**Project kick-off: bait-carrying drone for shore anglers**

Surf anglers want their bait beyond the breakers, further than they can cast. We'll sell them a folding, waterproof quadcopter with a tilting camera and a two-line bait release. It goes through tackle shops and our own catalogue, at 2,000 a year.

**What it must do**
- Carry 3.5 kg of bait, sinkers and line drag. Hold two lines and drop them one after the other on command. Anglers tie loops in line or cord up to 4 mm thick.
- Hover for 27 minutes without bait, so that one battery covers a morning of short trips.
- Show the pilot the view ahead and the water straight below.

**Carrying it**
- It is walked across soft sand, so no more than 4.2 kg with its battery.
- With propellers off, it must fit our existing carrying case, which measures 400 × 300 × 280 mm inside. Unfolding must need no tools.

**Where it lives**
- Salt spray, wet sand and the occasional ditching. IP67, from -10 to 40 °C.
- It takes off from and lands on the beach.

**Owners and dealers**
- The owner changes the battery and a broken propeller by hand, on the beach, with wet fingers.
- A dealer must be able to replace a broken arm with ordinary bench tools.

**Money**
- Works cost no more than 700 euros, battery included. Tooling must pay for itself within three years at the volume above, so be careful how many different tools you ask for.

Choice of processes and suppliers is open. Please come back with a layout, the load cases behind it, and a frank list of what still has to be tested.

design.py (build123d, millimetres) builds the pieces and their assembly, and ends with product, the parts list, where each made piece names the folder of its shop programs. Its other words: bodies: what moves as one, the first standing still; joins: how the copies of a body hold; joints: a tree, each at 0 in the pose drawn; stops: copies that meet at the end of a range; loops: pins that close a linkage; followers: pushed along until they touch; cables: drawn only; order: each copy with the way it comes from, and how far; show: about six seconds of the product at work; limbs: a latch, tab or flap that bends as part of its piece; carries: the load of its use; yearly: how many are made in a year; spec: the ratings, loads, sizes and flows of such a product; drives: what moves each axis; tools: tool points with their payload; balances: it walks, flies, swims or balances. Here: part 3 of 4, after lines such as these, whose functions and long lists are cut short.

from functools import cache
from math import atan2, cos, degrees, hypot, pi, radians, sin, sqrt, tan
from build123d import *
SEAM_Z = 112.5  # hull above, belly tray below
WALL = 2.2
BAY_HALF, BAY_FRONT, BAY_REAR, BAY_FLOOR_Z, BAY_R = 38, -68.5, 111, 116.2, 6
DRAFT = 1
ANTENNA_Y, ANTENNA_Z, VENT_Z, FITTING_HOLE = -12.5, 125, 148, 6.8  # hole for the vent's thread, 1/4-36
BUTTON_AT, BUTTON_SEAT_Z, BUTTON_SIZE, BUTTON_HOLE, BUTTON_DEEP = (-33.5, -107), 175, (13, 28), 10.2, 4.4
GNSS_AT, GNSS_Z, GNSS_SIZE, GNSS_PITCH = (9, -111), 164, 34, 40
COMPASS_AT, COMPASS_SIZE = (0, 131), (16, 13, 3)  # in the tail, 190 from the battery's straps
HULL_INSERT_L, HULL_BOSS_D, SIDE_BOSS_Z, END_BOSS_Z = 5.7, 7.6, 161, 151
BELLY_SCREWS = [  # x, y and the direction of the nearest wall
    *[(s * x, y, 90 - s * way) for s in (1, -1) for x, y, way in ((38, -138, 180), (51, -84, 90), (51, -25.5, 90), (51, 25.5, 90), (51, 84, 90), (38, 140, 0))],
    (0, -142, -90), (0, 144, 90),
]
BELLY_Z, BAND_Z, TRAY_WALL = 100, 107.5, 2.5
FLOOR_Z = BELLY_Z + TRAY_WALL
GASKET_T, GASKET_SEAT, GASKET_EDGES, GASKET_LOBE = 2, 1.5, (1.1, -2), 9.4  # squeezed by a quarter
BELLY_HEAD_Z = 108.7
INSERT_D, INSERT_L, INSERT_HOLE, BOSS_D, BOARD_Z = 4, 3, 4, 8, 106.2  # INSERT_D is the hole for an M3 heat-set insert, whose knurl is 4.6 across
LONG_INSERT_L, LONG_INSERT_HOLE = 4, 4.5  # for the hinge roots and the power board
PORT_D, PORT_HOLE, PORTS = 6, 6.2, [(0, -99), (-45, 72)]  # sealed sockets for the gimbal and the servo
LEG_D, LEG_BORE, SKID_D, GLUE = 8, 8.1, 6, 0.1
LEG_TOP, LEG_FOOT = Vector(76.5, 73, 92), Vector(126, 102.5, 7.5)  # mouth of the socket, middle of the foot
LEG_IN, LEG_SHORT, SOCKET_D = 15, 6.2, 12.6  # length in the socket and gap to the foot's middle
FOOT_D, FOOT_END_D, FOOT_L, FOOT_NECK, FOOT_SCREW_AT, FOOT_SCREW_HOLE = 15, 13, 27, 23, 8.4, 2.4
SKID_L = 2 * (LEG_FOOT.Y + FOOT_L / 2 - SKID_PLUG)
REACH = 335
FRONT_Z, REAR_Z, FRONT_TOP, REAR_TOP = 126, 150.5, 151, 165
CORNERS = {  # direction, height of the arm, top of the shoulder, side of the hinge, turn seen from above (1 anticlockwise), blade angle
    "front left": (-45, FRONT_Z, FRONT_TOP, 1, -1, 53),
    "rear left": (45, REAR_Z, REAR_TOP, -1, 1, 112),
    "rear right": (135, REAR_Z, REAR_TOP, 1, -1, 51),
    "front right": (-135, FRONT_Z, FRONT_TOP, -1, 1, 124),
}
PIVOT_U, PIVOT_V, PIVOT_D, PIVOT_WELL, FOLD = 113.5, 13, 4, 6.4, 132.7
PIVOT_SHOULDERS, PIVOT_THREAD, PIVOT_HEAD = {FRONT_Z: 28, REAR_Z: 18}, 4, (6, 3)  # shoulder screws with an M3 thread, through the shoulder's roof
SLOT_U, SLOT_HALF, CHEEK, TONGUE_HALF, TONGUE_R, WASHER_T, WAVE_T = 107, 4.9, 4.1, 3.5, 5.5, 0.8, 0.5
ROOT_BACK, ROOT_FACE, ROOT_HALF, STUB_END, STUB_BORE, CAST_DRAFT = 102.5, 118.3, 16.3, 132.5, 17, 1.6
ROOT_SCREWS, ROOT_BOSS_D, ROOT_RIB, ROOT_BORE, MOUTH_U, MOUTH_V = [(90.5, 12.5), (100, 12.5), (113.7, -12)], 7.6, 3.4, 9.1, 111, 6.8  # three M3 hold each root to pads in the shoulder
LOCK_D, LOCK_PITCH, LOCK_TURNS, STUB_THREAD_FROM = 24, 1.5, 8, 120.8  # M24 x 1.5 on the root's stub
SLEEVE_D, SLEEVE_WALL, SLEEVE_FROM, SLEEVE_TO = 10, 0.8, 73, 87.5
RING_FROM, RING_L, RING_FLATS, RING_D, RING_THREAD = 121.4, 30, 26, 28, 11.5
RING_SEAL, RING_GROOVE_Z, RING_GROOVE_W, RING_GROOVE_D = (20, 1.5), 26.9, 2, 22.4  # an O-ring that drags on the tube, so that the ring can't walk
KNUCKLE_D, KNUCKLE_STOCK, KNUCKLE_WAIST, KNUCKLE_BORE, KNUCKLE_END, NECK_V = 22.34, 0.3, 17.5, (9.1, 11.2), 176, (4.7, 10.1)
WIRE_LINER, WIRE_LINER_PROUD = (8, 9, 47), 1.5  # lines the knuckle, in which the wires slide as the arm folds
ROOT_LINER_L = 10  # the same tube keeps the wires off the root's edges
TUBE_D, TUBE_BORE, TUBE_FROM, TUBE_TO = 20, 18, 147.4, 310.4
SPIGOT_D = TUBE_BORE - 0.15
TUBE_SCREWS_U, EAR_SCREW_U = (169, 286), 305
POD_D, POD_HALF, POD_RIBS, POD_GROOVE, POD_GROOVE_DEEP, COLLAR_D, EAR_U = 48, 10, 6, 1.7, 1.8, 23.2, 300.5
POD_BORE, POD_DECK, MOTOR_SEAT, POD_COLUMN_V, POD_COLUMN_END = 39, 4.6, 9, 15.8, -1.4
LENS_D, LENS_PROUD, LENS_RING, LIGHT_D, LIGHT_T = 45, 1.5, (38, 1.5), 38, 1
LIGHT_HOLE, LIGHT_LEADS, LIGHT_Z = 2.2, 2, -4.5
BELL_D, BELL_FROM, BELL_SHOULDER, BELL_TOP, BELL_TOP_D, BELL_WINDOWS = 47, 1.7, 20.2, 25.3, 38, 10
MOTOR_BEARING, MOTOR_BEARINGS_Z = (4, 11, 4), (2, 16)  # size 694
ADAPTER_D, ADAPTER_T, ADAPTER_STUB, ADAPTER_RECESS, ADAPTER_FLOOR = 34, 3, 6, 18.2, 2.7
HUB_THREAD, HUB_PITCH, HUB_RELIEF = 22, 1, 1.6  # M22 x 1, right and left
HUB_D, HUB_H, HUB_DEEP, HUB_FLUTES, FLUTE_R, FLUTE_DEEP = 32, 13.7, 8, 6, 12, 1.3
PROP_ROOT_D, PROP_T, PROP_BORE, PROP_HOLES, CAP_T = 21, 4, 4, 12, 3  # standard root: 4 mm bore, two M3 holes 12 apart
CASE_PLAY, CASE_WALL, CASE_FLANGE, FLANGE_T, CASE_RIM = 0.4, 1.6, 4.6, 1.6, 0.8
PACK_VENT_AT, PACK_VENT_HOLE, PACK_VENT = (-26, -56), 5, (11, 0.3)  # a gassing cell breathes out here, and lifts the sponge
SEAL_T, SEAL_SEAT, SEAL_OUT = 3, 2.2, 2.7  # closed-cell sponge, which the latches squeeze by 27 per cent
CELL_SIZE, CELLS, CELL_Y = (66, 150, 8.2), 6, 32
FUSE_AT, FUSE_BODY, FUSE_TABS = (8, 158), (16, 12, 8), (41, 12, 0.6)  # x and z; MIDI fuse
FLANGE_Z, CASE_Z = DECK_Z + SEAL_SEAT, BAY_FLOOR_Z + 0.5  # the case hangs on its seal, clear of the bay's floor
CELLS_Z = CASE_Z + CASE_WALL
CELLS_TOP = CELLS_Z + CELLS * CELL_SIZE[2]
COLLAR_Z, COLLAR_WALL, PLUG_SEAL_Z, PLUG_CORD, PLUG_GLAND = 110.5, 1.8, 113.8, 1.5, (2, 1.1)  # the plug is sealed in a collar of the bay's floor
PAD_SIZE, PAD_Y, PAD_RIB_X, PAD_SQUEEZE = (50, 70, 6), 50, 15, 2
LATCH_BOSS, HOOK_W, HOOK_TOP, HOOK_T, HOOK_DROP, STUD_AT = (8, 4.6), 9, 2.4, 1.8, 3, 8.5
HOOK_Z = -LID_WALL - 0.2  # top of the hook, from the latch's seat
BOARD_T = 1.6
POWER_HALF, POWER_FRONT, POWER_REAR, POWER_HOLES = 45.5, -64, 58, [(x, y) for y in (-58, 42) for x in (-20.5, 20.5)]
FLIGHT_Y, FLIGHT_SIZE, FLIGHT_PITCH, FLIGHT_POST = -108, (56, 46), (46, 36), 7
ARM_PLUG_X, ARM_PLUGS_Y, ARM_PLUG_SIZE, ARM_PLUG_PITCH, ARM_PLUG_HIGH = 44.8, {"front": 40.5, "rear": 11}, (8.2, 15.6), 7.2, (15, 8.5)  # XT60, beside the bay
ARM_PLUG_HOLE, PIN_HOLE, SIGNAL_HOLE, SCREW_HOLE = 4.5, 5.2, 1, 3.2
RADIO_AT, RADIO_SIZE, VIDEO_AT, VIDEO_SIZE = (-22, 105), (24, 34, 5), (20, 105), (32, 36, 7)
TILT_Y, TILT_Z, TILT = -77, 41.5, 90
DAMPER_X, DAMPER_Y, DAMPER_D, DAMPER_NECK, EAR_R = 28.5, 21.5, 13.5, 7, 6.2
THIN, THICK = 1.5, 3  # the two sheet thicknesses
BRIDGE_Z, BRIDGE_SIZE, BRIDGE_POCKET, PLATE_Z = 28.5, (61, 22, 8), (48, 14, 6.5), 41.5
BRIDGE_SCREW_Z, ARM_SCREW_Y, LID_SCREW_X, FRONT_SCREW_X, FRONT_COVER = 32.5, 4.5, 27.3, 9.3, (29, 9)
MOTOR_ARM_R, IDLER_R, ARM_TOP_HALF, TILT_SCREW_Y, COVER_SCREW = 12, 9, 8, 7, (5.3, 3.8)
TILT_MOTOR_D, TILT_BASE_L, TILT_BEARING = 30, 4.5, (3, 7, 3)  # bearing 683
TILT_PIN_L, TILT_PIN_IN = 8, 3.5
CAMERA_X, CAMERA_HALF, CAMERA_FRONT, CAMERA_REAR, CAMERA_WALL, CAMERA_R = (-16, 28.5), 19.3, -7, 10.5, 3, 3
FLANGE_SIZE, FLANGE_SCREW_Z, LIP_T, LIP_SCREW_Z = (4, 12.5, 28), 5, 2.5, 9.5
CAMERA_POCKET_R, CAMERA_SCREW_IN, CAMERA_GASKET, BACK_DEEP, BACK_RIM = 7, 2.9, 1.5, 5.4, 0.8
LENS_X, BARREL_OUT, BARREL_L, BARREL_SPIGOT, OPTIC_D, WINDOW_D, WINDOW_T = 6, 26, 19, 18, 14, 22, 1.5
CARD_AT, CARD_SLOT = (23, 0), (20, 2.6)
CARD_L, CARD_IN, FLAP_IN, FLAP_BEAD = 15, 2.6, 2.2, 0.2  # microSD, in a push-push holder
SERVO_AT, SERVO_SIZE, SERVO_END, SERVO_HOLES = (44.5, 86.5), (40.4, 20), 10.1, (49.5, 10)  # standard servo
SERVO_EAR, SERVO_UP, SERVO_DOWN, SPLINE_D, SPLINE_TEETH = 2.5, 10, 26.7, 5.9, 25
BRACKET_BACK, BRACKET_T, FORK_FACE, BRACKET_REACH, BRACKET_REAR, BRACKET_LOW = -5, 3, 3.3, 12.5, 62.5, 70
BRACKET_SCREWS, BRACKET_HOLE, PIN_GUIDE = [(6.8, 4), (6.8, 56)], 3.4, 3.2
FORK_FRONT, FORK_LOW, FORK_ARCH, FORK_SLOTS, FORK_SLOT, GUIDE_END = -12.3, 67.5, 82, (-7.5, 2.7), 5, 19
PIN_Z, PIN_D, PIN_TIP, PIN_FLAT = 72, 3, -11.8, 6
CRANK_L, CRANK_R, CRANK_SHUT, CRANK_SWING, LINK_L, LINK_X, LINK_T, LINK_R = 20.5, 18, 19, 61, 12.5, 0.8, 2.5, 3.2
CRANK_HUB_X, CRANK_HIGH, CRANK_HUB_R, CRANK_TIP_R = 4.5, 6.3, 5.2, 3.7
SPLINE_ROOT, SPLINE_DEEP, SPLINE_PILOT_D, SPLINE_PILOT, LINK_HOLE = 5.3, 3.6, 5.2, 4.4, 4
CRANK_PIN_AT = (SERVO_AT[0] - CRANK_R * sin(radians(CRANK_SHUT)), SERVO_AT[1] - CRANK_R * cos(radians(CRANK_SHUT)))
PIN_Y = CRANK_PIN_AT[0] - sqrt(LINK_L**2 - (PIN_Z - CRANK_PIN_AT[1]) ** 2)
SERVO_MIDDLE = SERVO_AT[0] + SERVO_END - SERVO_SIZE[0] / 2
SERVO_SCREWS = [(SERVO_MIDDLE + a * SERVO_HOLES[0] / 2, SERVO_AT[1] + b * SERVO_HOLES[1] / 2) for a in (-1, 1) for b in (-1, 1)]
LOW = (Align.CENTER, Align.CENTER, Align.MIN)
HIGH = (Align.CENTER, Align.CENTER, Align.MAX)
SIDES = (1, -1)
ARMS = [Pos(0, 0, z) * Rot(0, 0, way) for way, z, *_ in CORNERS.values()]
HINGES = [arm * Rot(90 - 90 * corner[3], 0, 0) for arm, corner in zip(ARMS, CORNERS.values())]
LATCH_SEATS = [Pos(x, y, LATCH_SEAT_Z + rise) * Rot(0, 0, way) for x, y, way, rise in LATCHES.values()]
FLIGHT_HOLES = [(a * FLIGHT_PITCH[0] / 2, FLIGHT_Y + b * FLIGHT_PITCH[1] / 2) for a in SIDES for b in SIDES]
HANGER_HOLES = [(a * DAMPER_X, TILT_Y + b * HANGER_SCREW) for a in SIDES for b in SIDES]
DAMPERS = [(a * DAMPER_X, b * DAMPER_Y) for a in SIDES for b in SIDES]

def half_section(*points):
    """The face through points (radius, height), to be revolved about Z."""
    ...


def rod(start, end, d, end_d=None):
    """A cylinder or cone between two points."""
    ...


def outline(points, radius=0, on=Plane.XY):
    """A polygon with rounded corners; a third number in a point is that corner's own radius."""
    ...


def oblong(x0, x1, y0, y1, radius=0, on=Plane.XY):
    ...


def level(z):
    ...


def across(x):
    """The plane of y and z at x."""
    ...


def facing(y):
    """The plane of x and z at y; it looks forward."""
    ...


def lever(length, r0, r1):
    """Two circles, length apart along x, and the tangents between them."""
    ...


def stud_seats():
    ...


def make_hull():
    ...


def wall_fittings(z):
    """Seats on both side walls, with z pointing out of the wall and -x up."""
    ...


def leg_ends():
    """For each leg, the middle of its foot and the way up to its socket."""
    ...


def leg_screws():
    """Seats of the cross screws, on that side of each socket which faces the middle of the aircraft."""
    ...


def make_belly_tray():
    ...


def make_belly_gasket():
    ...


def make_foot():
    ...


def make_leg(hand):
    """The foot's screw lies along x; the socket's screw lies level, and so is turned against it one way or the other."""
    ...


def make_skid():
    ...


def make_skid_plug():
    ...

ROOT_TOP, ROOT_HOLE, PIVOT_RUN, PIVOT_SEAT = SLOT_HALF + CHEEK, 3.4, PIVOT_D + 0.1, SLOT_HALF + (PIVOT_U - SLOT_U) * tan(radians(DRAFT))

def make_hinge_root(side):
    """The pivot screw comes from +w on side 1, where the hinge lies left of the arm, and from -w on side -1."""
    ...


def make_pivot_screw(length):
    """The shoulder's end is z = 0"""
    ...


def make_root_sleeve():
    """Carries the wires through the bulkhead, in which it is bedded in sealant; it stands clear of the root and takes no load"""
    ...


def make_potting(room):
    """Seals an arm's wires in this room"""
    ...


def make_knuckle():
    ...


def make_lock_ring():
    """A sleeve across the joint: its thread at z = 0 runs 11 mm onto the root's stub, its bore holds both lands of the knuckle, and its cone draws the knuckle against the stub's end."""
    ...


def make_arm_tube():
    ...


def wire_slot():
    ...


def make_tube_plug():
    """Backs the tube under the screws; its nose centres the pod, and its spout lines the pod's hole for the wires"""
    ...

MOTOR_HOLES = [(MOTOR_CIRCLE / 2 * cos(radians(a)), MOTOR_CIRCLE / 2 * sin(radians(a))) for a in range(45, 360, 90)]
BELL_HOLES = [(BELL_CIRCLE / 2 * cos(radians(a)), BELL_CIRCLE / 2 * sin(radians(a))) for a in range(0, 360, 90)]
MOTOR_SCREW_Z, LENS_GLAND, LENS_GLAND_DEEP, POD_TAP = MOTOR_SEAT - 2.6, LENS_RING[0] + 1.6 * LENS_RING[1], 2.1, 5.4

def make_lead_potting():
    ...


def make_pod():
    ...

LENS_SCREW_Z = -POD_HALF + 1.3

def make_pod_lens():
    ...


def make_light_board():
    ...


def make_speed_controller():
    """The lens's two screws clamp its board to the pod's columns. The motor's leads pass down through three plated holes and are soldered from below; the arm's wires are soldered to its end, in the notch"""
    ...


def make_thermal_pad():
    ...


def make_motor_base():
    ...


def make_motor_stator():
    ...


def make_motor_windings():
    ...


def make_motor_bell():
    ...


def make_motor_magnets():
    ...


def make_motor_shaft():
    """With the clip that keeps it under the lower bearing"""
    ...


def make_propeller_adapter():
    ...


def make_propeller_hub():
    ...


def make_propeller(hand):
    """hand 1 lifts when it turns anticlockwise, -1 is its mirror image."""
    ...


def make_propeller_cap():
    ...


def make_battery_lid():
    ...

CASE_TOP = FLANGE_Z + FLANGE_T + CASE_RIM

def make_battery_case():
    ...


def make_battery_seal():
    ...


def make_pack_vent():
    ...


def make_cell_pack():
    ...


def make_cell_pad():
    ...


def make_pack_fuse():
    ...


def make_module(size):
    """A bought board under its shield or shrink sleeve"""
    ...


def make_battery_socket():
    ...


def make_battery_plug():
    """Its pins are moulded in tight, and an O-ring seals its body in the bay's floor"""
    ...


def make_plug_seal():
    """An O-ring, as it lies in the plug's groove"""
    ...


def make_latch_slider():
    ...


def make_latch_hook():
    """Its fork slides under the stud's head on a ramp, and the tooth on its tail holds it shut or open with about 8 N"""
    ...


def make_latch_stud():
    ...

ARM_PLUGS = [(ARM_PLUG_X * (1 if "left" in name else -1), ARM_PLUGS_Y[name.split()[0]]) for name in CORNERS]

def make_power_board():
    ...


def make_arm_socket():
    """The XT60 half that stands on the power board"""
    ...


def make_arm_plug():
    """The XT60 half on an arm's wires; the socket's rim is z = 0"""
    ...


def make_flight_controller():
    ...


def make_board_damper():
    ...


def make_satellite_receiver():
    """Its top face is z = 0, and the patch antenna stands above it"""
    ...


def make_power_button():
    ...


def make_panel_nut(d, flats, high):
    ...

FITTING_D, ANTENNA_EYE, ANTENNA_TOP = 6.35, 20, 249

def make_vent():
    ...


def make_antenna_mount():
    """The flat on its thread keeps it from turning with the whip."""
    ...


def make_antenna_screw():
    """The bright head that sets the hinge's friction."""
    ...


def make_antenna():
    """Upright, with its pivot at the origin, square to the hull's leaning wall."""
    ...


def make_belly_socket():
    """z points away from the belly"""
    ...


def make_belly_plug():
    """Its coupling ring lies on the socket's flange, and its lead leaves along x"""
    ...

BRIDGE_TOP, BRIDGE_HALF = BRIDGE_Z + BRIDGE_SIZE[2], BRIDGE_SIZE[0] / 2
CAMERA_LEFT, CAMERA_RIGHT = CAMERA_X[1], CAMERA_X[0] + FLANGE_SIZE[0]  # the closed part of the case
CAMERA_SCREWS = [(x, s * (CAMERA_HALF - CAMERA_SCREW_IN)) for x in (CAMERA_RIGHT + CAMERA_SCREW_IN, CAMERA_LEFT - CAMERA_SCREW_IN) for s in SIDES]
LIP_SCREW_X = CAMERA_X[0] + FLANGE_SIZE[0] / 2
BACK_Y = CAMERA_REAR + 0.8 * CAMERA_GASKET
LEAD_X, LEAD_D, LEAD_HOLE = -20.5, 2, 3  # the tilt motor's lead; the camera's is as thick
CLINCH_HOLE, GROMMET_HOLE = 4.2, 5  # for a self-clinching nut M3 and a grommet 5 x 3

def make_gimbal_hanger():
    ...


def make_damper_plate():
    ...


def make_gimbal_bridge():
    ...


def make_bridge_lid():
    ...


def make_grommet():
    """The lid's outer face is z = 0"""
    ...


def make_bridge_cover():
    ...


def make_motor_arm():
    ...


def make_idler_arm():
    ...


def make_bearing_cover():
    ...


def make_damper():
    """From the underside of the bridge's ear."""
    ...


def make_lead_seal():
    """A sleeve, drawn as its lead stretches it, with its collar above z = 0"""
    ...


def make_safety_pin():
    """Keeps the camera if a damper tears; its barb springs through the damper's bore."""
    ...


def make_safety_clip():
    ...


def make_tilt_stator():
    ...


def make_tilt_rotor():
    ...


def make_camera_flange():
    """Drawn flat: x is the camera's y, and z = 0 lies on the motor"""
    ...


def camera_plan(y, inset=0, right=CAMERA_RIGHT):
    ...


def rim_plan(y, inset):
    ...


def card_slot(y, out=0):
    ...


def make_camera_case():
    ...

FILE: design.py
def make_camera_gasket():
    with BuildPart() as gasket:
        extrude(rim_plan(0, BACK_RIM + 0.15), -CAMERA_GASKET)
        extrude(camera_plan(0, CAMERA_WALL), -CAMERA_GASKET, mode=Mode.SUBTRACT)
        for x, z in CAMERA_SCREWS:
            add(rod((x, 0, z), (x, CAMERA_GASKET, z), 2.2), mode=Mode.SUBTRACT)
    return gasket.part


BACK_SCREW_Y, HUMP_TOP, CAMERA_LEAD_Z = BACK_Y + 3.2, CAMERA_HALF + 3.2, 11


def make_camera_back():
    with BuildPart() as back:
        extrude(camera_plan(BACK_Y), -BACK_DEEP, taper=3)
        fillet(back.faces().sort_by(Axis.Y)[-1].edges(), 1)
        extrude(rim_plan(BACK_Y, 0) - rim_plan(BACK_Y, BACK_RIM), BACK_Y - CAMERA_REAR)  # seats on the case when the gasket is squeezed by a fifth
        extrude(outline([(LENS_X - 11, CAMERA_HALF - 2), (LENS_X + 11, CAMERA_HALF - 2), (LENS_X + 6, HUMP_TOP, 1.5), (LENS_X - 6, HUMP_TOP, 1.5)], 0, facing(BACK_Y)), -3.6, taper=3)
        for x in (-14, 0, 14):  # three lugs along the lower edge
            extrude(oblong(LENS_X + 2 + x - 3, LENS_X + 2 + x + 3, -CAMERA_HALF - 1.2, 2 - CAMERA_HALF, 0.8, facing(BACK_Y)), -3.6, taper=3)
        extrude(camera_plan(BACK_Y, CAMERA_WALL), 2 - BACK_DEEP, taper=3, mode=Mode.SUBTRACT)
        for x, z in CAMERA_SCREWS:
            add(rod((x, BACK_Y, z), (x, BACK_SCREW_Y, z), 2.3), mode=Mode.SUBTRACT)
            out = Vector(1 if x > LENS_X else -1, 1 if z > 0 else -1) * 3
            extrude(oblong(x + out.X - 5.2, x + out.X + 5.2, z + out.Y - 5.2, z + out.Y + 5.2, 2.2, facing(BACK_SCREW_Y)), -BACK_DEEP, taper=-3, mode=Mode.SUBTRACT)
        add(rod((LENS_X, BACK_Y, CAMERA_LEAD_Z), (LENS_X, BACK_Y + BACK_DEEP, CAMERA_LEAD_Z), LEAD_HOLE), mode=Mode.SUBTRACT)
    return back.part


def make_card_flap():
    """A narrow bead seals it and a tab pulls it; a barbed leash through the slot's upper end keeps it"""
    (x, _), end, leash = CARD_AT, CARD_SLOT[0] / 2, 9
    with BuildPart() as flap:
        extrude(card_slot(CAMERA_FRONT, -0.1), -FLAP_IN)
        extrude(card_slot(CAMERA_FRONT + 0.9, FLAP_BEAD), -0.9)
        extrude(card_slot(CAMERA_FRONT, 0.7), 0.7)
        extrude(oblong(x - 1.3, x + 1.3, 0.4 - end, 1.8 - end, 0.5, facing(CAMERA_FRONT)), 3.2)
        extrude(oblong(x - 0.7, x + 0.7, end - 2.2, end - 0.9, 0.4, facing(CAMERA_FRONT)), -leash)
        extrude(oblong(x - 2, x + 2, end - 2.2, end - 0.9, 0.4, facing(CAMERA_FRONT + leash)), -1.5)
    return flap.part


WINDOW_SEAT = 2.5


def make_lens_barrel():
    """From the case's front face, along z."""
    r, spigot, bore = BARREL_OUT / 2, BARREL_SPIGOT / 2 - 0.03, OPTIC_D / 2 + 0.05
    with BuildPart() as barrel:
        revolve(half_section((bore, -CAMERA_WALL), (spigot - 0.4, -CAMERA_WALL), (spigot, 0.4 - CAMERA_WALL), (spigot, 0), (r, 0), (r, BARREL_L - 0.8), (r - 0.8, BARREL_L), (WINDOW_D / 2 + 0.1, BARREL_L),
                             (WINDOW_D / 2 + 0.1, BARREL_L - WINDOW_SEAT), (bore + 2, BARREL_L - WINDOW_SEAT), (bore, BARREL_L - WINDOW_SEAT - 2)), Axis.Z)
    return barrel.part


def make_lens_window():
    with BuildPart() as window:
        Cylinder(WINDOW_D / 2, WINDOW_T, align=LOW)
    return window.part


def make_camera_module():
    """Lens, sensor board, recorder board and card holder, from the case's front face."""
    r, tip = OPTIC_D / 2, BARREL_L - WINDOW_SEAT - 1.5
    with BuildPart() as module:
        revolve(half_section((0, -CAMERA_WALL), (r, -CAMERA_WALL), (r, tip), (r - 1.5, tip), (3.5, tip - 1), (2, tip - 0.4), (0, tip - 0.2)), Axis.Z)
        extrude(oblong(-8.5, 8.5, -8.5, 8.5, 1, level(-CAMERA_WALL)), -13)
        for z in (-9, -15):
            extrude(oblong(-12, 12, -13, 13, 3, level(z)), -1.6)
        card = CARD_AT[0] - LENS_X
        extrude(oblong(card - 1.3, card + 0.9, -7, 7, 0, level(-CAMERA_WALL - 0.4)), CAMERA_WALL - CARD_IN - CARD_L)
        extrude(oblong(card - 0.4, card + 0.4, -5.5, 5.5, 0, level(-CARD_IN)), -1)  # the card's end
        extrude(oblong(11, card, -7, 7, 0, level(-15)), -1.6)
    return module.part


# Bait release


def bracket_plan(x):
    """The plate's outline, with the fork."""
    front, guide = FORK_FRONT, PIN_Z - 3.5
    return outline([(front, FORK_LOW, 0.8), (FORK_SLOTS[1] + FORK_SLOT, FORK_LOW, 0.8), (FORK_SLOTS[1] + FORK_SLOT + 2, guide, 3), (GUIDE_END, guide, 1), (GUIDE_END + 3, BRACKET_LOW, 3), (BRACKET_REAR, BRACKET_LOW, 3), (BRACKET_REAR, BELLY_Z, 0),
                    (-2, BELLY_Z, 0), (-2, 94.5, 3), (front, FORK_ARCH + 3, 4)], 0, across(x))


def fork_plan(x):
    """What stands proud of the plate: two arches and the pin's guide, drawn past the plate's edge."""
    rear, top = FORK_SLOTS[1] + FORK_SLOT / 2 + 2.2, FORK_ARCH + FORK_SLOT / 2 + 2.4
    middle = sum(FORK_SLOTS) / 2
    return outline([(FORK_FRONT - 2, FORK_LOW - 2), (GUIDE_END, FORK_LOW - 2), (GUIDE_END, PIN_Z + 3.5, 1), (rear, PIN_Z + 3.5, 2.2), (rear, top, 3.5), (middle + 3, top, 2), (middle, top - 1.3, 2.2), (middle - 3, top, 2), (FORK_FRONT - 2, top)], 0, across(x))


def line_slots(x):
    return [across(x) * Pos(y, FORK_ARCH) * Rot(0, 0, -90) * lever(20, FORK_SLOT / 2, FORK_SLOT / 2) for y in FORK_SLOTS]


def servo_plan(x, out=0):
    w, h = SERVO_SIZE[0] / 2 + out, SERVO_SIZE[1] / 2 + out
    return oblong(SERVO_MIDDLE - w, SERVO_MIDDLE + w, SERVO_AT[1] - h, SERVO_AT[1] + h, 2 + out, across(x))


def make_release_bracket():
    with BuildPart() as bracket:
        extrude(bracket_plan(BRACKET_BACK), BRACKET_REACH - BRACKET_BACK)
        with BuildPart(mode=Mode.SUBTRACT):  # all but the fork and the flange under the belly is cut down to the plate
            extrude(oblong(FORK_FRONT - 5, BRACKET_REAR + 5, FORK_LOW - 5, BELLY_Z - BRACKET_T, 0, across(BRACKET_BACK + BRACKET_T)), 20)
            extrude(fork_plan(BRACKET_BACK), FORK_FACE - BRACKET_BACK, mode=Mode.SUBTRACT)
        extrude([*line_slots(BRACKET_BACK), servo_plan(BRACKET_BACK, 0.2)], 20, mode=Mode.SUBTRACT)
        add(rod((0, FORK_FRONT, PIN_Z), (0, GUIDE_END, PIN_Z), PIN_GUIDE), mode=Mode.SUBTRACT)
        for y, z in SERVO_SCREWS:
            add(rod((BRACKET_BACK, y, z), (BRACKET_BACK + BRACKET_T, y, z), 3), mode=Mode.SUBTRACT)
        for x, y in BRACKET_SCREWS:
            add(rod((x, y, BELLY_Z), (x, y, BELLY_Z - BRACKET_T), BRACKET_HOLE), mode=Mode.SUBTRACT)
    return bracket.part


SERVO_SEAT = BRACKET_BACK - SERVO_EAR  # the far side of the ears
SPLINE_END = SERVO_SEAT + 15.4


def make_servo_case():
    with BuildPart() as case:
        extrude(servo_plan(SERVO_SEAT - SERVO_DOWN), SERVO_DOWN + SERVO_UP)
        for x in (SERVO_SEAT - 20, SERVO_SEAT - 5):  # seams between floor, middle and lid
            extrude(servo_plan(x, 1) - servo_plan(x, -0.3), 0.4, mode=Mode.SUBTRACT)
        with BuildSketch(across(SERVO_SEAT)):
            with Locations((SERVO_MIDDLE, SERVO_AT[1])):
                RectangleRounded(SERVO_HOLES[0] + 6, SERVO_SIZE[1] - 1, 1.6)
            with Locations(*SERVO_SCREWS):
                Circle(1.7, mode=Mode.SUBTRACT)
        extrude(amount=SERVO_EAR)
        add(rod((SERVO_SEAT, *SERVO_AT), (SERVO_SEAT + SERVO_UP + 1.6, *SERVO_AT), 13))
        add(rod((SERVO_SEAT + SERVO_UP - 2, *SERVO_AT), (SPLINE_END, *SERVO_AT), SPLINE_D + 0.1), mode=Mode.SUBTRACT)
    return case.part


def spline_points():
    return [(d / 2 * cos(k * pi / SPLINE_TEETH), d / 2 * sin(k * pi / SPLINE_TEETH)) for k, d in enumerate((SPLINE_D, SPLINE_ROOT) * SPLINE_TEETH)]


def make_servo_output():
    """From the face of the crank's hub, along z."""
    with BuildPart() as output:
        extrude(outline(spline_points()), SPLINE_END - CRANK_HUB_X)
        Cylinder(SPLINE_D / 2, CRANK_HUB_X - SERVO_SEAT - SERVO_UP + 1.9, align=HIGH)
        add(rod((0, 0, SPLINE_END - CRANK_HUB_X), (0, 0, -2.6), 3), mode=Mode.SUBTRACT)
    return output.part


CRANK_PIN_D, PIN_FLAT_T, PIN_FLAT_W = PIN_D + 0.02, 0.4 * PIN_D, 1.96 * PIN_D


def make_release_crank():
    """The hub's face is z = 0, and the arm points along x."""
    with BuildPart() as crank:
        extrude(lever(CRANK_L, CRANK_HUB_R, CRANK_TIP_R), CRANK_HIGH)
        extrude(outline(spline_points()), SPLINE_DEEP, mode=Mode.SUBTRACT)  # 25-tooth servo spline
        Cylinder(SPLINE_PILOT_D / 2, SPLINE_PILOT, align=LOW, mode=Mode.SUBTRACT)
        Cylinder(SCREW_HOLE / 2, CRANK_HIGH, align=LOW, mode=Mode.SUBTRACT)
        with Locations((CRANK_R, 0)):
            Cylinder(PIN_D / 2, CRANK_HIGH, align=LOW, mode=Mode.SUBTRACT)
    return crank.part


def make_release_link():
    with BuildPart() as link:
        with BuildSketch():
            add(lever(LINK_L, LINK_R, LINK_R))
            with Locations((0, 0), (LINK_L, 0)):
                Circle(LINK_HOLE / 2, mode=Mode.SUBTRACT)
        extrude(amount=LINK_T)
    return link.part


CRANK_PIN_L, LINK_PIN_L, CRANK_PIN_HEAD, CRANK_PIN_RIVET = CRANK_HUB_X + CRANK_HIGH - LINK_X + 0.2, LINK_X + LINK_T + 0.2 + PIN_FLAT_T / 2, (5, 1.2), (4, 0.6)
RIVET_SHOULDER_D, CRANK_PIN_SHOULDER, LINK_PIN_SHOULDER = LINK_HOLE - 0.1, CRANK_PIN_L - CRANK_HIGH, LINK_PIN_L - PIN_FLAT_T


def link_rivet(length, shoulder, tail=0):
    """The link turns on its shoulder, which takes the riveting force and sets the end play. Its end is riveted over; with a tail, it is the blank."""
    r, (head, high), (rivet, proud) = CRANK_PIN_D / 2, CRANK_PIN_HEAD, CRANK_PIN_RIVET
    end = length + (tail or proud)
    tip = [(r, end - 0.3), (r - 0.2, end)] if tail else [(r, length), (rivet / 2, length), (rivet / 2 - 0.3, end)]
    with BuildPart() as pin:
        revolve(half_section((0, -high), (head / 2, -high), (head / 2, 0), (RIVET_SHOULDER_D / 2, 0), (RIVET_SHOULDER_D / 2, shoulder), (r, shoulder), *tip, (0, end)), Axis.Z)
    return pin.part


def make_crank_pin():
    return link_rivet(CRANK_PIN_L, CRANK_PIN_SHOULDER)


def make_link_pin():
    return link_rivet(LINK_PIN_L, LINK_PIN_SHOULDER)


def make_release_pin():
    """Straight, with its tail pressed flat: the link lies against the flat, pulls in line and keeps the pin from rolling."""
    flat = PIN_Y - PIN_FLAT / 2
    neck, eye = flat - 1.2 * PIN_D, oblong(-PIN_FLAT_T / 2, PIN_FLAT_T / 2, PIN_Z - PIN_FLAT_W / 2, PIN_Z + PIN_FLAT_W / 2, 0.4 * PIN_FLAT_T, facing(flat))
    with BuildPart() as pin:
        add(rod((0, PIN_TIP, PIN_Z), (0, neck, PIN_Z), PIN_D))
        chamfer(pin.edges().sort_by(Axis.Y)[0], 0.3)
        loft([facing(neck) * Pos(0, PIN_Z) * Face(Wire.make_circle(PIN_D / 2)), eye])
        extrude(eye, -PIN_FLAT)
        add(rod((-PIN_D, PIN_Y, PIN_Z), (PIN_D, PIN_Y, PIN_Z), PIN_D), mode=Mode.SUBTRACT)
    return pin.part


# Standard parts

HEADS = {"ISO4762": (1.83, 1), "ISO7380": (1.9, 0.55), "ISO7045": (2, 0.8), "TAPPING": (1.9, 0.83), "ISO10642": (2.24, 0.62)}  # diameter and height, in screw diameters


@cache
def make_screw(kind, d, length):
    r, head, high = d / 2, HEADS[kind][0] * d / 2, HEADS[kind][1] * d
    tip = [(0, -length), (0.1 * d, -length), (r, 0.8 * d - length)] if kind == "TAPPING" else [(0, -length), (0.38 * d, -length), (r, 0.12 * d - length)]
    shape = {"ISO4762": [(r, 0), (head, 0), (head, 0.9 * high), (0.9 * head, high)], "ISO7380": [(r, 0), (head, 0), (head, 0.15 * high), (0.8 * head, 0.65 * high), (0.45 * head, high)], "ISO10642": [(r, -high), (head, 0)]}
    rim = shape.get(kind, [(r, 0), (head, 0), (head, 0.5 * high), (0.62 * head, high)])
    with BuildPart() as screw:
        revolve(half_section(*tip, *rim, (0, rim[-1][1])), Axis.Z)
        with BuildSketch(level(rim[-1][1])):
            if kind in ("ISO7045", "TAPPING"):
                Rectangle(d, 0.25 * d)
                Rectangle(0.25 * d, d)
            else:
                RegularPolygon(0.36 * d, 6)
        extrude(amount=-0.45 * d, mode=Mode.SUBTRACT)
    return screw.part


def make_ring(bore, outside, high):
    """A washer, insert or bearing ring that stands on z = 0."""
    with BuildPart() as ring:
        revolve(half_section((bore / 2, 0), (outside / 2, 0), (outside / 2, high), (bore / 2, high)), Axis.Z)
    return ring.part


def make_insert(length):
    """Drawn at the size of its hole; its knurl melts 0.3 a side into the plastic"""
    with BuildPart() as insert:
        revolve(half_section((1.5, 0), (INSERT_D / 2, 0), (INSERT_D / 2, -length), (1.5, -length)), Axis.Z)
    return insert.part


def make_clinch_nut():
    with BuildPart() as nut:
        revolve(half_section((1.5, -0.9), (CLINCH_HOLE / 2, -0.9), (CLINCH_HOLE / 2, 0), (3.15, 0), (3.15, 1.5), (1.5, 1.5)), Axis.Z)
    return nut.part


def make_dowel(d, length):
    with BuildPart() as dowel:
        Cylinder(d / 2, length, align=LOW)
        chamfer(dowel.edges().filter_by(GeomType.CIRCLE), 0.1 * d)
    return dowel.part


def make_o_ring(bore, cord):
    with BuildPart() as ring:
        Torus((bore + cord) / 2, cord / 2)
    return ring.part


def seat(at, way, x_dir=None):
    """The place of a screw or ring whose z points along way."""
    return Plane(at, x_dir=x_dir, z_dir=way).location


# Where the copies lie

UP, DOWN, LEFT, RIGHT, FORE, AFT = (0, 0, 1), (0, 0, -1), (1, 0, 0), (-1, 0, 0), (0, -1, 0), (0, 1, 0)
OVER = Rot(180, 0, 0)
PODS = [arm * Pos(REACH, 0, 0) for arm in ARMS]
MOTORS = [pod * Pos(0, 0, MOTOR_SEAT) for pod in PODS]
BELLS = [motor * Rot(0, 0, corner[5] - corner[0]) for motor, corner in zip(MOTORS, CORNERS.values())]
ADAPTERS = [bell * Pos(0, 0, BELL_TOP) for bell in BELLS]
HUBS = [adapter * Pos(0, 0, ADAPTER_T) for adapter in ADAPTERS]
PROPELLERS = [hub * Pos(0, 0, HUB_H) for hub in HUBS]
TURNS = [corner[4] for corner in CORNERS.values()]
GIMBAL = Pos(0, TILT_Y, TILT_Z)
LENS = GIMBAL * facing(CAMERA_FRONT).location * Pos(LENS_X, 0, 0)
MOTOR_ARM, IDLER_ARM = GIMBAL * seat((-BRIDGE_HALF, 0, 0), RIGHT, FORE), GIMBAL * seat((BRIDGE_HALF, 0, 0), LEFT, AFT)
FLANGE = GIMBAL * seat((CAMERA_X[0], 0, 0), LEFT, AFT)
CRANK = seat((CRANK_HUB_X, *SERVO_AT), LEFT, (0, CRANK_PIN_AT[0] - SERVO_AT[0], CRANK_PIN_AT[1] - SERVO_AT[1]))
LINK = seat((LINK_X, *CRANK_PIN_AT), LEFT, (0, PIN_Y - CRANK_PIN_AT[0], PIN_Z - CRANK_PIN_AT[1]))
FLIGHT_Z, POWER_TOP = BOARD_Z + FLIGHT_POST, BOARD_Z + BOARD_T
LEAD_SEALS = [GIMBAL * seat(*place) for place in (((LEAD_X, 1, BRIDGE_Z), DOWN), ((LENS_X, BRIDGE_SIZE[1] / 2, BRIDGE_SCREW_Z), AFT), ((LENS_X, BACK_Y + BACK_DEEP, CAMERA_LEAD_Z), AFT))]
WHIP_AT = ANTENNA_EYE + 5.6
BELLY_PORTS = [seat((x, y, BELLY_Z), DOWN, LEFT) for x, y in PORTS]
FUSE = Pos(FUSE_AT[0], BAY_FRONT + CASE_PLAY + CASE_WALL + (CASE_TOP - FUSE_AT[1]) * tan(radians(DRAFT)), FUSE_AT[1]) * Rot(DRAFT - 90, 0, 0)


def foot_places():
    """Each foot with its x outward along the skid, and its y up the leg."""
    places = []
    for at, way in leg_ends():
        along = Vector(0, 1 if at.Y > 0 else -1, 0)
        places.append(seat(at, along.cross(Vector(way.X, 0, way.Z)), along))
    return places


FEET, LEG_HANDS = foot_places(), [a * b for a in SIDES for b in SIDES]
ROOT_SEATS = [arm * seat((u, corner[3] * v, ROOT_TOP), DOWN) for arm, corner in zip(ARMS, CORNERS.values()) for u, v in ROOT_SCREWS]
FOOT_SCREWS = [seat(at + way * FOOT_SCREW_AT + out * (LEG_D / 2 + 1.3), out) for (at, way), foot in zip(leg_ends(), FEET) for z in [Plane(foot).z_dir] for out in [z * (1 if z.Z > 0 else -1)]]
LEGS = [seat(at + way * LEG_SHORT, way, Plane(screw).z_dir) for (at, way), screw in zip(leg_ends(), FOOT_SCREWS)]


def handed(places, turn):
    return [place for place, t in zip(places, TURNS) if t == turn]


def xyz(place, point=(0, 0, 0)):
    return [round(v, 3) for v in (place * Pos(*point)).position]


def way_of(place, way=UP):
    return [round(v, 5) for v in (place * Pos(*way)).position - place.position]


if __name__ == "__main__":
    left_root, right_root, front_pivot, rear_pivot = make_hinge_root(1), make_hinge_root(-1), make_pivot_screw(PIVOT_SHOULDERS[FRONT_Z]), make_pivot_screw(PIVOT_SHOULDERS[REAR_Z])
    sleeve, knuckle, ring, tube, plug = make_root_sleeve(), make_knuckle(), make_lock_ring(), make_arm_tube(), make_tube_plug()
    potting, plug_potting = make_potting(rod((SLEEVE_FROM, 0, 0), (SLEEVE_TO, 0, 0), SLEEVE_D - 2 * SLEEVE_WALL)), make_potting(wire_slot())
    lead_potting, lead_seal = make_lead_potting(), make_lead_seal()
    pod_lens, light, esc, pad, o_ring = make_pod_lens(), make_light_board(), make_speed_controller(), make_thermal_pad(), make_o_ring(*LENS_RING)
    base, stator, windings, bell, magnets, shaft = make_motor_base(), make_motor_stator(), make_motor_windings(), make_motor_bell(), make_motor_magnets(), make_motor_shaft()
    inner_race, outer_race = make_ring(MOTOR_BEARING[0], 6.2, MOTOR_BEARING[2]), make_ring(6.3, *MOTOR_BEARING[1:])
    adapter, hub, cap = make_propeller_adapter(), make_propeller_hub(), make_propeller_cap()
    foot, leg, mirrored_leg, skid, skid_plug = make_foot(), make_leg(1), make_leg(-1), make_skid(), make_skid_plug()
    slider, hook, stud, board_damper = make_latch_slider(), make_latch_hook(), make_latch_stud(), make_board_damper()
    vent, mount, whip, fitting_nut = make_vent(), make_antenna_mount(), make_antenna(), make_panel_nut(FITTING_D, 8, 2)
    hanger, damper, safety_pin, safety_clip = make_gimbal_hanger(), make_damper(), make_safety_pin(), make_safety_clip()
    insert, long_insert, hull_insert = make_insert(INSERT_L), make_insert(LONG_INSERT_L), make_insert(HULL_INSERT_L)

    thrust_washer, wave_washer, ring_seal = make_ring(4.3, 9, WASHER_T), make_ring(4.3, 9, WAVE_T), make_o_ring(*RING_SEAL)
    arm_socket, arm_plug, antenna_screw = make_arm_socket(), make_arm_plug(), make_antenna_screw()
    socket, socket_nut, belly_plug, washer = make_belly_socket(), make_panel_nut(PORT_D, 8, 2), make_belly_plug(), make_ring(3.2, 7, 0.5)
    m3_short, m3, m2 = make_screw("ISO7380", 3, 5), make_screw("ISO7380", 3, 6), make_screw("ISO10642", 2, 6)
    m2_pan, tapping = make_screw("ISO7045", 2, 4), make_screw("TAPPING", 2.2, 8)
    assembly = Compound(children=[
        Pos() * make_hull(),  # Hull-1
        *[seat((x, y, SEAM_Z), DOWN) * hull_insert for x, y, _ in BELLY_SCREWS],  # Hull insert
        *[Pos(at) * insert for at in stud_seats()],  # Stud insert
        *[place * long_insert for place in ROOT_SEATS],  # Root insert
        *[seat((x, y, POWER_TOP), DOWN) * long_insert for x, y in POWER_HOLES],  # Bay insert
        *[Pos(at) * stud for at in stud_seats()],  # Latch stud
        *[place * vent for place in wall_fittings(VENT_Z)],  # Breather vent
        *[place * Pos(0, 0, -WALL - 2) * fitting_nut for place in wall_fittings(VENT_Z)],  # Vent nut
        *[place * mount for place in wall_fittings(ANTENNA_Z)],  # Antenna mount
        *[place * Pos(0, 0, ANTENNA_EYE + 11.2) * antenna_screw for place in wall_fittings(ANTENNA_Z)],  # Antenna screw
        *[place * Pos(0, 0, -WALL - 2) * fitting_nut for place in wall_fittings(ANTENNA_Z)],  # Antenna nut
        *[Pos(*xyz(place, (0, 0, WHIP_AT))) * Rot(0, 0, 90 - 90 * s) * whip for s, place in zip(SIDES, wall_fittings(ANTENNA_Z))],  # Antenna
        Pos(*BUTTON_AT, BUTTON_SEAT_Z) * make_power_button(),  # Power button-1
        Pos(*BUTTON_AT, BUTTON_SEAT_Z - BUTTON_DEEP - 2) * make_panel_nut(10, 12, 2),  # Button nut-1
        Pos(*GNSS_AT, GNSS_Z) * make_satellite_receiver(),  # Satellite receiver-1
        *[seat((GNSS_AT[0] + s * GNSS_PITCH / 2, GNSS_AT[1], GNSS_Z - 1.2), DOWN) * tapping for s in SIDES],  # Receiver screw
        Pos() * make_belly_tray(),  # Belly tray-1
        Pos(0, 0, SEAM_Z - GASKET_SEAT) * make_belly_gasket(),  # Belly gasket-1
        *[seat((x, y, BELLY_HEAD_Z), DOWN) * make_screw("ISO4762", 3, 8) for x, y, _ in BELLY_SCREWS],  # Belly screw, nylon patch
        *[Pos(x, y, BOARD_Z) * insert for x, y in FLIGHT_HOLES],  # Board insert
        *[seat((x, y, BELLY_Z), DOWN) * insert for x, y in HANGER_HOLES + BRACKET_SCREWS],  # Belly insert
        *[place * socket for place in BELLY_PORTS],  # Belly socket
        *[place * Pos(0, 0, -TRAY_WALL - 2) * socket_nut for place in BELLY_PORTS],  # Socket nut
        *[place * belly_plug for place in BELLY_PORTS],  # Belly plug
        Pos(0, 0, BOARD_Z) * make_power_board(),  # Power board-1
        Pos() * make_battery_plug(),  # Battery plug-1
        Pos(0, 0, PLUG_SEAL_Z) * make_plug_seal(),  # Plug seal-1
        *[Pos(x, y, POWER_TOP) * arm_socket for x, y in ARM_PLUGS],  # Arm socket
        *[Pos(x, y, POWER_TOP + ARM_PLUG_HIGH[0]) * arm_plug for x, y in ARM_PLUGS],  # Arm plug
        *[Pos(x, y, BOARD_Z) * board_damper for x, y in FLIGHT_HOLES],  # Board damper
        Pos(0, FLIGHT_Y, FLIGHT_Z) * make_flight_controller(),  # Flight controller-1
        *[seat(*place) * m3_short for place in [((x, y, BOARD_Z), DOWN) for x, y in POWER_HOLES] + [((x, y, FLIGHT_Z + BOARD_T), UP) for x, y in FLIGHT_HOLES]],  # Board screw, thread lock
        Pos(*RADIO_AT, FLOOR_Z) * make_module(RADIO_SIZE),  # Radio receiver-1
        Pos(*VIDEO_AT, FLOOR_Z) * make_module(VIDEO_SIZE),  # Video transmitter-1
        Pos(*COMPASS_AT, FLOOR_Z) * make_module(COMPASS_SIZE),  # Compass-1
        *[place * leg for place, hand in zip(LEGS, LEG_HANDS) if hand > 0],  # Leg
        *[place * mirrored_leg for place, hand in zip(LEGS, LEG_HANDS) if hand < 0],  # Mirrored leg
        *[place * make_screw("TAPPING", 2.2, 9.5) for place in leg_screws()],  # Leg screw
        *[place * foot for place in FEET],  # Foot
        *[place * make_screw("TAPPING", 2.2, 9.5) for place in FOOT_SCREWS],  # Foot screw
        *[seat((s * LEG_FOOT.X, 0, LEG_FOOT.Z), AFT) * skid for s in SIDES],  # Skid
        *[seat((a * LEG_FOOT.X, b * SKID_L / 2, LEG_FOOT.Z), (0, b, 0)) * skid_plug for a in SIDES for b in SIDES],  # Skid plug
        *[hinge * left_root for hinge in HINGES[::2]],  # Left hinge root
        *[hinge * right_root for hinge in HINGES[1::2]],  # Right hinge root
        *[place * Pos(0, 0, 2 * ROOT_TOP) * make_screw("ISO4762", 3, 22) for place in ROOT_SEATS],  # Root screw, nylon patch
        *[arm * seat((SLEEVE_FROM, 0, 0), LEFT) * sleeve for arm in ARMS],  # Root sleeve
        *[arm * potting for arm in ARMS],  # Potting
        *[Pos(0, 0, -PIVOT_SEAT) * Pos(*xyz(hinge, (PIVOT_U, PIVOT_V, 0))) * front_pivot for hinge in HINGES[::3]],  # Pivot screw, thread lock
        *[Pos(0, 0, -PIVOT_SEAT) * Pos(*xyz(hinge, (PIVOT_U, PIVOT_V, 0))) * rear_pivot for hinge in HINGES[1:3]],  # Rear pivot screw, thread lock
        *[hinge * Pos(PIVOT_U, PIVOT_V, w) * thrust_washer for hinge in HINGES for w in (TONGUE_HALF, -TONGUE_HALF - WASHER_T)],  # Thrust washer
        *[hinge * Pos(PIVOT_U, PIVOT_V, w) * wave_washer for hinge in HINGES for w in (TONGUE_HALF + WASHER_T, -TONGUE_HALF - WASHER_T - WAVE_T)],  # Wave washer
        *[hinge * knuckle for hinge in HINGES],  # Knuckle
        *[arm * seat((STUB_END - WIRE_LINER_PROUD, 0, 0), LEFT) * make_ring(*WIRE_LINER) for arm in ARMS],  # Wire liner
        *[arm * seat((MOUTH_U + 0.5, 0, 0), RIGHT) * make_ring(*WIRE_LINER[:2], ROOT_LINER_L) for arm in ARMS],  # Root liner
        *[arm * seat((RING_FROM, 0, 0), LEFT, AFT) * ring for arm in ARMS],  # Lock ring
        *[arm * seat((RING_FROM + RING_GROOVE_Z + RING_GROOVE_W / 2, 0, 0), LEFT) * ring_seal for arm in ARMS],  # Ring O-ring
        *[arm * tube for arm in ARMS],  # Arm tube
        *[arm * plug for arm in ARMS],  # Tube plug
        *[arm * plug_potting for arm in ARMS],  # Plug potting
        *[arm * seat((TUBE_SCREWS_U[0], s * TUBE_D / 2, 0), (0, s, 0)) * m2_pan for arm in ARMS for s in SIDES],  # Knuckle screw, thread lock
        *[arm * seat((TUBE_SCREWS_U[1], s * TUBE_D / 2, 0), (0, s, 0)) * make_screw("TAPPING", 2.2, 6.5) for arm in ARMS for s in SIDES],  # Plug screw
        *[arm * seat((EAR_SCREW_U, s * COLLAR_D / 2, 0), (0, s, 0)) * make_screw("TAPPING", 2.9, 8) for arm in ARMS for s in SIDES],  # Pod screw
        *[pod * make_pod() for pod in PODS],  # Pod
        *[pod * lead_potting for pod in PODS],  # Lead potting
        *[pod * Pos(0, 0, POD_DECK) * pad for pod in PODS],  # Thermal pad
        *[pod * Pos(0, 0, POD_COLUMN_END) * esc for pod in PODS],  # Speed controller
        *[pod * Pos(0, 0, LIGHT_Z) * OVER * light for pod in PODS],  # Light board
        *[pod * Pos(0, 0, LENS_GLAND_DEEP / 2 - POD_HALF) * o_ring for pod in PODS],  # Lens O-ring
        *[pod * pod_lens for pod in PODS],  # Pod lens
        *[pod * seat((0, s * POD_COLUMN_V, LENS_SCREW_Z), DOWN) * make_screw("ISO7045", 2, 12) for pod in PODS for s in SIDES],  # Lens screw, nylon patch
        *[motor * base for motor in MOTORS],  # Motor base
        *[motor * stator for motor in MOTORS],  # Motor stator
        *[motor * windings for motor in MOTORS],  # Motor windings
        *[motor * Pos(0, 0, z) * outer_race for motor in MOTORS for z in MOTOR_BEARINGS_Z],  # Motor bearing outer ring
        *[motor * Pos(0, 0, z) * inner_race for motor in MOTORS for z in MOTOR_BEARINGS_Z],  # Motor bearing inner ring
        *[place * shaft for place in BELLS],  # Motor shaft
        *[place * magnets for place in BELLS],  # Motor magnets
        *[place * bell for place in BELLS],  # Motor bell
        *[pod * seat((x, y, MOTOR_SCREW_Z), DOWN) * m3 for pod in PODS for x, y in MOTOR_HOLES],  # Motor screw, thread lock
        *[place * adapter for place in handed(ADAPTERS, 1)],  # Right-hand adapter
        *[place * adapter for place in handed(ADAPTERS, -1)],  # Left-hand adapter
        *[place * Pos(x, y, ADAPTER_FLOOR) * m3 for place in ADAPTERS for x, y in BELL_HOLES],  # Adapter screw, thread lock
        *[place * hub for place in handed(HUBS, 1)],  # Right-hand hub
        *[place * hub for place in handed(HUBS, -1)],  # Left-hand hub
        *[place * make_propeller(1) for place in handed(PROPELLERS, 1)],  # Anticlockwise propeller
        *[place * make_propeller(-1) for place in handed(PROPELLERS, -1)],  # Clockwise propeller
        *[place * Pos(0, 0, PROP_T) * cap for place in PROPELLERS],  # Propeller cap
        *[place * Pos(s * PROP_HOLES / 2, 0, PROP_T + CAP_T) * make_screw("ISO10642", 3, 12) for place in PROPELLERS for s in SIDES],  # Cap screw, thread lock
        Pos() * make_battery_case(),  # Battery case-1
        Pos() * make_battery_lid(),  # Battery lid-1
        Pos(0, 0, FLANGE_Z - SEAL_T) * make_battery_seal(),  # Battery seal-1
        Pos() * make_battery_socket(),  # Battery socket-1
        Pos(*PACK_VENT_AT, CELLS_Z) * make_pack_vent(),  # Pack vent-1
        FUSE * make_pack_fuse(),  # Pack fuse-1
        Pos(0, CELL_Y, CELLS_Z) * make_cell_pack(),  # Cell pack-1
        Pos(0, CELL_Y - 50, CELLS_TOP) * make_module((60, 36, 5)),  # Protection board-1
        Pos(0, PAD_Y, CELLS_TOP) * make_cell_pad(),  # Cell pad-1
        *[place * slider for place in LATCH_SEATS],  # Latch slider
        *[place * Pos(0, 0, HOOK_Z) * hook for place in LATCH_SEATS],  # Latch hook
        *[place * seat((0, 0, HOOK_Z - HOOK_TOP), DOWN) * tapping for place in LATCH_SEATS],  # Latch screw
        *[GIMBAL * Pos(s * DAMPER_X, 0, 0) * hanger for s in SIDES],  # Gimbal hanger
        *[seat((x, y, BELLY_Z - THIN), DOWN) * m3_short for x, y in HANGER_HOLES],  # Hanger screw, thread lock
        GIMBAL * Pos(0, 0, PLATE_Z) * make_damper_plate(),  # Damper plate-1
        *[GIMBAL * seat((s * DAMPER_X, 0, PLATE_Z), DOWN) * make_clinch_nut() for s in SIDES],  # Plate nut
        *[GIMBAL * Pos(s * DAMPER_X, 0, PLATE_Z + 2 * THIN) * m3_short for s in SIDES],  # Plate screw, thread lock
        *[GIMBAL * Pos(x, y, BRIDGE_Z) * damper for x, y in DAMPERS],  # Damper
        *[GIMBAL * Pos(x, y, BRIDGE_Z) * safety_pin for x, y in DAMPERS],  # Safety pin
        *[GIMBAL * Pos(x, y, BRIDGE_Z) * safety_clip for x, y in DAMPERS],  # Safety clip
        GIMBAL * make_gimbal_bridge(),  # Gimbal bridge-1
        GIMBAL * Pos(1.2, 1, BRIDGE_TOP - BRIDGE_POCKET[2]) * make_module((40, 11, 4)),  # Gimbal controller-1
        GIMBAL * Pos(0, 0, BRIDGE_TOP) * make_bridge_lid(),  # Bridge lid-1
        *[GIMBAL * Pos(s * LID_SCREW_X, 0, BRIDGE_TOP + THIN) * m2 for s in SIDES],  # Lid screw, thread lock
        GIMBAL * Pos(0, 0, BRIDGE_TOP + THIN) * make_grommet(),  # Grommet-1
        GIMBAL * seat((0, -BRIDGE_SIZE[1] / 2, BRIDGE_SCREW_Z), FORE, LEFT) * make_bridge_cover(),  # Bridge cover-1
        *[GIMBAL * seat((s * FRONT_SCREW_X, -BRIDGE_SIZE[1] / 2 - THICK, BRIDGE_SCREW_Z), FORE) * m2 for s in SIDES],  # Cover screw, thread lock
        MOTOR_ARM * make_motor_arm(),  # Motor arm-1
        IDLER_ARM * make_idler_arm(),  # Idler arm-1
        *[arm * Pos(s * ARM_SCREW_Y, BRIDGE_SCREW_Z, THICK) * m2 for arm in (MOTOR_ARM, IDLER_ARM) for s in SIDES],  # Arm screw, thread lock
        *[MOTOR_ARM * Pos(s * TILT_SCREW_Y, 0, THICK) * m2 for s in SIDES],  # Tilt motor screw, thread lock
        IDLER_ARM * Pos(0, 0, -0.2) * make_ring(4.4, *TILT_BEARING[1:]),  # Tilt bearing outer ring-1
        IDLER_ARM * Pos(0, 0, -0.2) * make_ring(TILT_BEARING[0], 4.3, TILT_BEARING[2]),  # Tilt bearing inner ring-1
        IDLER_ARM * Pos(0, 0, THICK) * make_bearing_cover(),  # Bearing cover-1
        *[IDLER_ARM * Pos(s * COVER_SCREW[0], COVER_SCREW[1], THICK + THIN) * m2_pan for s in SIDES],  # Bearing cover screw, thread lock
        GIMBAL * make_tilt_stator(),  # Tilt motor stator-1
        GIMBAL * make_tilt_rotor(),  # Tilt motor rotor-1
        FLANGE * make_camera_flange(),  # Camera flange-1
        *[FLANGE * Pos(0, s * FLANGE_SCREW_Z, FLANGE_SIZE[0]) * m2 for s in SIDES],  # Flange screw, thread lock
        GIMBAL * make_camera_case(),  # Camera case-1
        *[GIMBAL * seat((LIP_SCREW_X, CAMERA_FRONT, s * LIP_SCREW_Z), FORE) * make_screw("ISO7045", 2, 6) for s in SIDES],  # Lip screw, thread lock
        GIMBAL * seat((CAMERA_LEFT - TILT_PIN_IN, 0, 0), LEFT) * make_dowel(TILT_BEARING[0], TILT_PIN_L),  # Tilt pin-1
        LENS * make_lens_barrel(),  # Lens barrel-1
        LENS * Pos(0, 0, BARREL_L - WINDOW_SEAT) * make_lens_window(),  # Lens window-1
        LENS * make_camera_module(),  # Camera module-1
        GIMBAL * make_card_flap(),  # Card flap-1
        GIMBAL * Pos(0, CAMERA_REAR, 0) * make_camera_gasket(),  # Camera gasket-1
        GIMBAL * make_camera_back(),  # Camera back-1
        *[place * lead_seal for place in LEAD_SEALS],  # Lead seal
        *[GIMBAL * seat((x, BACK_SCREW_Y, z), AFT) * make_screw("ISO7045", 2, 8) for x, z in CAMERA_SCREWS],  # Back screw, nylon patch
        Pos() * make_release_bracket(),  # Release bracket-1
        *[seat((x, y, BELLY_Z - BRACKET_T), DOWN) * m3 for x, y in BRACKET_SCREWS],  # Bracket screw, thread lock
        Pos() * make_servo_case(),  # Servo case-1
        *[seat((SERVO_SEAT, y, z), RIGHT) * washer for y, z in SERVO_SCREWS],  # Servo washer
        *[seat((SERVO_SEAT - 0.5, y, z), RIGHT) * m3 for y, z in SERVO_SCREWS],  # Servo screw, thread lock
        CRANK * make_servo_output(),  # Servo output-1
        CRANK * make_release_crank(),  # Release crank-1
        CRANK * Pos(0, 0, CRANK_HIGH) * make_screw("ISO7380", 3, 8),  # Crank screw, thread lock-1
        seat((LINK_X - 0.2, *CRANK_PIN_AT), LEFT) * make_crank_pin(),  # Crank pin-1
        LINK * make_release_link(),  # Release link-1
        seat((LINK_X + LINK_T + 0.2, PIN_Y, PIN_Z), RIGHT) * make_link_pin(),  # Link pin-1
        Pos() * make_release_pin(),  # Release pin-1
    ])


# The product


def copies(name, *numbers):
    return [f"{name}-{n}" for n in numbers]


def share(name, k, each=1):
    """The copies of a piece that belong to corner k."""
    return copies(name, *range(k * each + 1, (k + 1) * each + 1))


def all_of(name, count):
    return share(name, 0, count)


def handed_copy(name, k):
    first = {1: "Anticlockwise", -1: "Clockwise"} if name == "propeller" else {1: "Right-hand", -1: "Left-hand"}
    return f"{first[TURNS[k]]} {name}-{TURNS[:k + 1].count(TURNS[k])}"


def leg_copy(k):
    return f"{'Leg' if LEG_HANDS[k] > 0 else 'Mirrored leg'}-{k // 2 + 1}"


def made(name, material, finish, **more):
    return {name: {"folder": name.lower().replace(" ", "_").replace("-", "_"), "material": material, "finish": finish, **more}}


def bought(name, what, material, finish, grams, **more):
    return {name: {"bought": what, "material": material, "finish": finish, "grams": grams, **more}}


def standard(size, *names, material="stainless steel 316", finish="blackened steel"):
    return {name: {"bought": size, "material": material, "finish": finish} for name in names}


def thread(male, d, pitch, start, end):
    return {"male": male, "d": d, "pitch": pitch, "from": list(start), "to": list(end)}


def holes(d, pitch, places, way, depth):
    return [thread(False, d, pitch, at, Vector(at) + Vector(way) * depth) for at in places]


def put(names, way=None, travel=None, **more):
    step = {"put": [names] if isinstance(names, str) else names, **more}
    return {**step, "from": list(way), "travel": travel} if way else step


def group(name, *steps):
    return {"group": name, "steps": list(steps)}


def cable(d, colour, *points):
    return {"d": d, "finish": f"{colour} rubber", "through": [[body, list(at), list(way)] for body, at, way in points]}


ORANGE, BLACK, GREY, DARK = "#f2600c plastic", "black plastic", "#8b929b anodised", "black anodised"
AL, SHEET, DIE_CAST, NYLON, STAINLESS = "aluminium 6061-T6", "aluminium 5052-H32", "aluminium A360", "PA6-GF30", "stainless steel 316"
MOTOR = "waterproof brushless outrunner motor 4114, 400 KV, 40 A, sensorless, shaft 4, two stainless 694 ball bearings"
TILT_MOTOR = "waterproof brushless gimbal motor 2208 with magnetic encoder and end stops, 12 V, 0.03 N m"
SERVO = "waterproof hobby servo standard 60 g, digital, with potentiometer, 180 deg, 2 N m at 12 V, 1.5 A stalled"
ANTENNA = "swivel dipole antenna 2.4 / 5.8 GHz on a sealed SMA bulkhead mount with D-flat, and torque hinge with stops"
CONNECTOR = "of a sealed circular connector M6, 4 poles, IP67, 30 V, 2 A"
CARBON, SMA_PITCH = "#232426 plastic", 0.706
MOTOR_FIXED, MOTOR_TURNING = [("Motor base", 1), ("Motor stator", 1), ("Motor windings", 1), ("Motor bearing outer ring", 2)], [("Motor bearing inner ring", 2), ("Motor shaft", 1), ("Motor magnets", 1), ("Motor bell", 1)]
HUB_THREAD_Z = (ADAPTER_T + HUB_RELIEF, ADAPTER_T + ADAPTER_STUB)

pieces = {
    **made("Hull", "ASA", ORANGE),
    **made("Belly tray", NYLON, "#343536 plastic"),
    **made("Belly gasket", "silicone", "black rubber"),  # 40 Shore A
    **made("Foot", NYLON, BLACK),
    **{name: entry for side, hand in zip(SIDES, ("Left", "Right")) for name, entry in made(f"{hand} hinge root", DIE_CAST, "black paint", threads=[
        thread(True, LOCK_D, LOCK_PITCH, (STUB_END, 0, 0), (STUB_THREAD_FROM, 0, 0)), thread(False, 3, 0.5, *((PIVOT_U, PIVOT_V, -side * w) for w in (PIVOT_SEAT, ROOT_TOP)))]).items()},
    **made("Root sleeve", AL, DARK),
    **made("Knuckle", DIE_CAST, "black paint", threads=[thread(False, 2, 0.4, *((TUBE_SCREWS_U[0], s * d / 2, 0) for d in (SPIGOT_D, KNUCKLE_BORE[1]))) for s in SIDES]),
    **made("Lock ring", AL, DARK, threads=[thread(False, LOCK_D, LOCK_PITCH, (0, 0, 0), (0, 0, RING_THREAD))]),
    **made("Tube plug", NYLON, BLACK),
    **made("Pod", DIE_CAST, "black paint", threads=holes(2, 0.4, [(0, s * POD_COLUMN_V, POD_COLUMN_END) for s in SIDES], UP, POD_TAP)),
    **made("Pod lens", "PC", "white plastic"),
    **made("Light board", "FR4", "white plastic"),
    **made("Right-hand adapter", AL, DARK, threads=[thread(True, HUB_THREAD, HUB_PITCH, *((0, 0, z) for z in HUB_THREAD_Z))]),
    **made("Left-hand adapter", AL, DARK, threads=[thread(True, HUB_THREAD, HUB_PITCH, *((0, 0, z) for z in HUB_THREAD_Z))]),  # this thread and its hub's are cut left-handed

    **{name: entry for hand in ("Right", "Left") for name, entry in made(f"{hand}-hand hub", "aluminium 6063-T6", DARK, threads=[
        thread(False, HUB_THREAD, HUB_PITCH, (0, 0, 0), (0, 0, ADAPTER_STUB)), *holes(3, 0.5, [(s * PROP_HOLES / 2, 0, HUB_H) for s in SIDES], DOWN, HUB_H - HUB_DEEP)]).items()},
    **made("Propeller cap", SHEET, DARK),
    **made("Battery case", "ASA", BLACK),
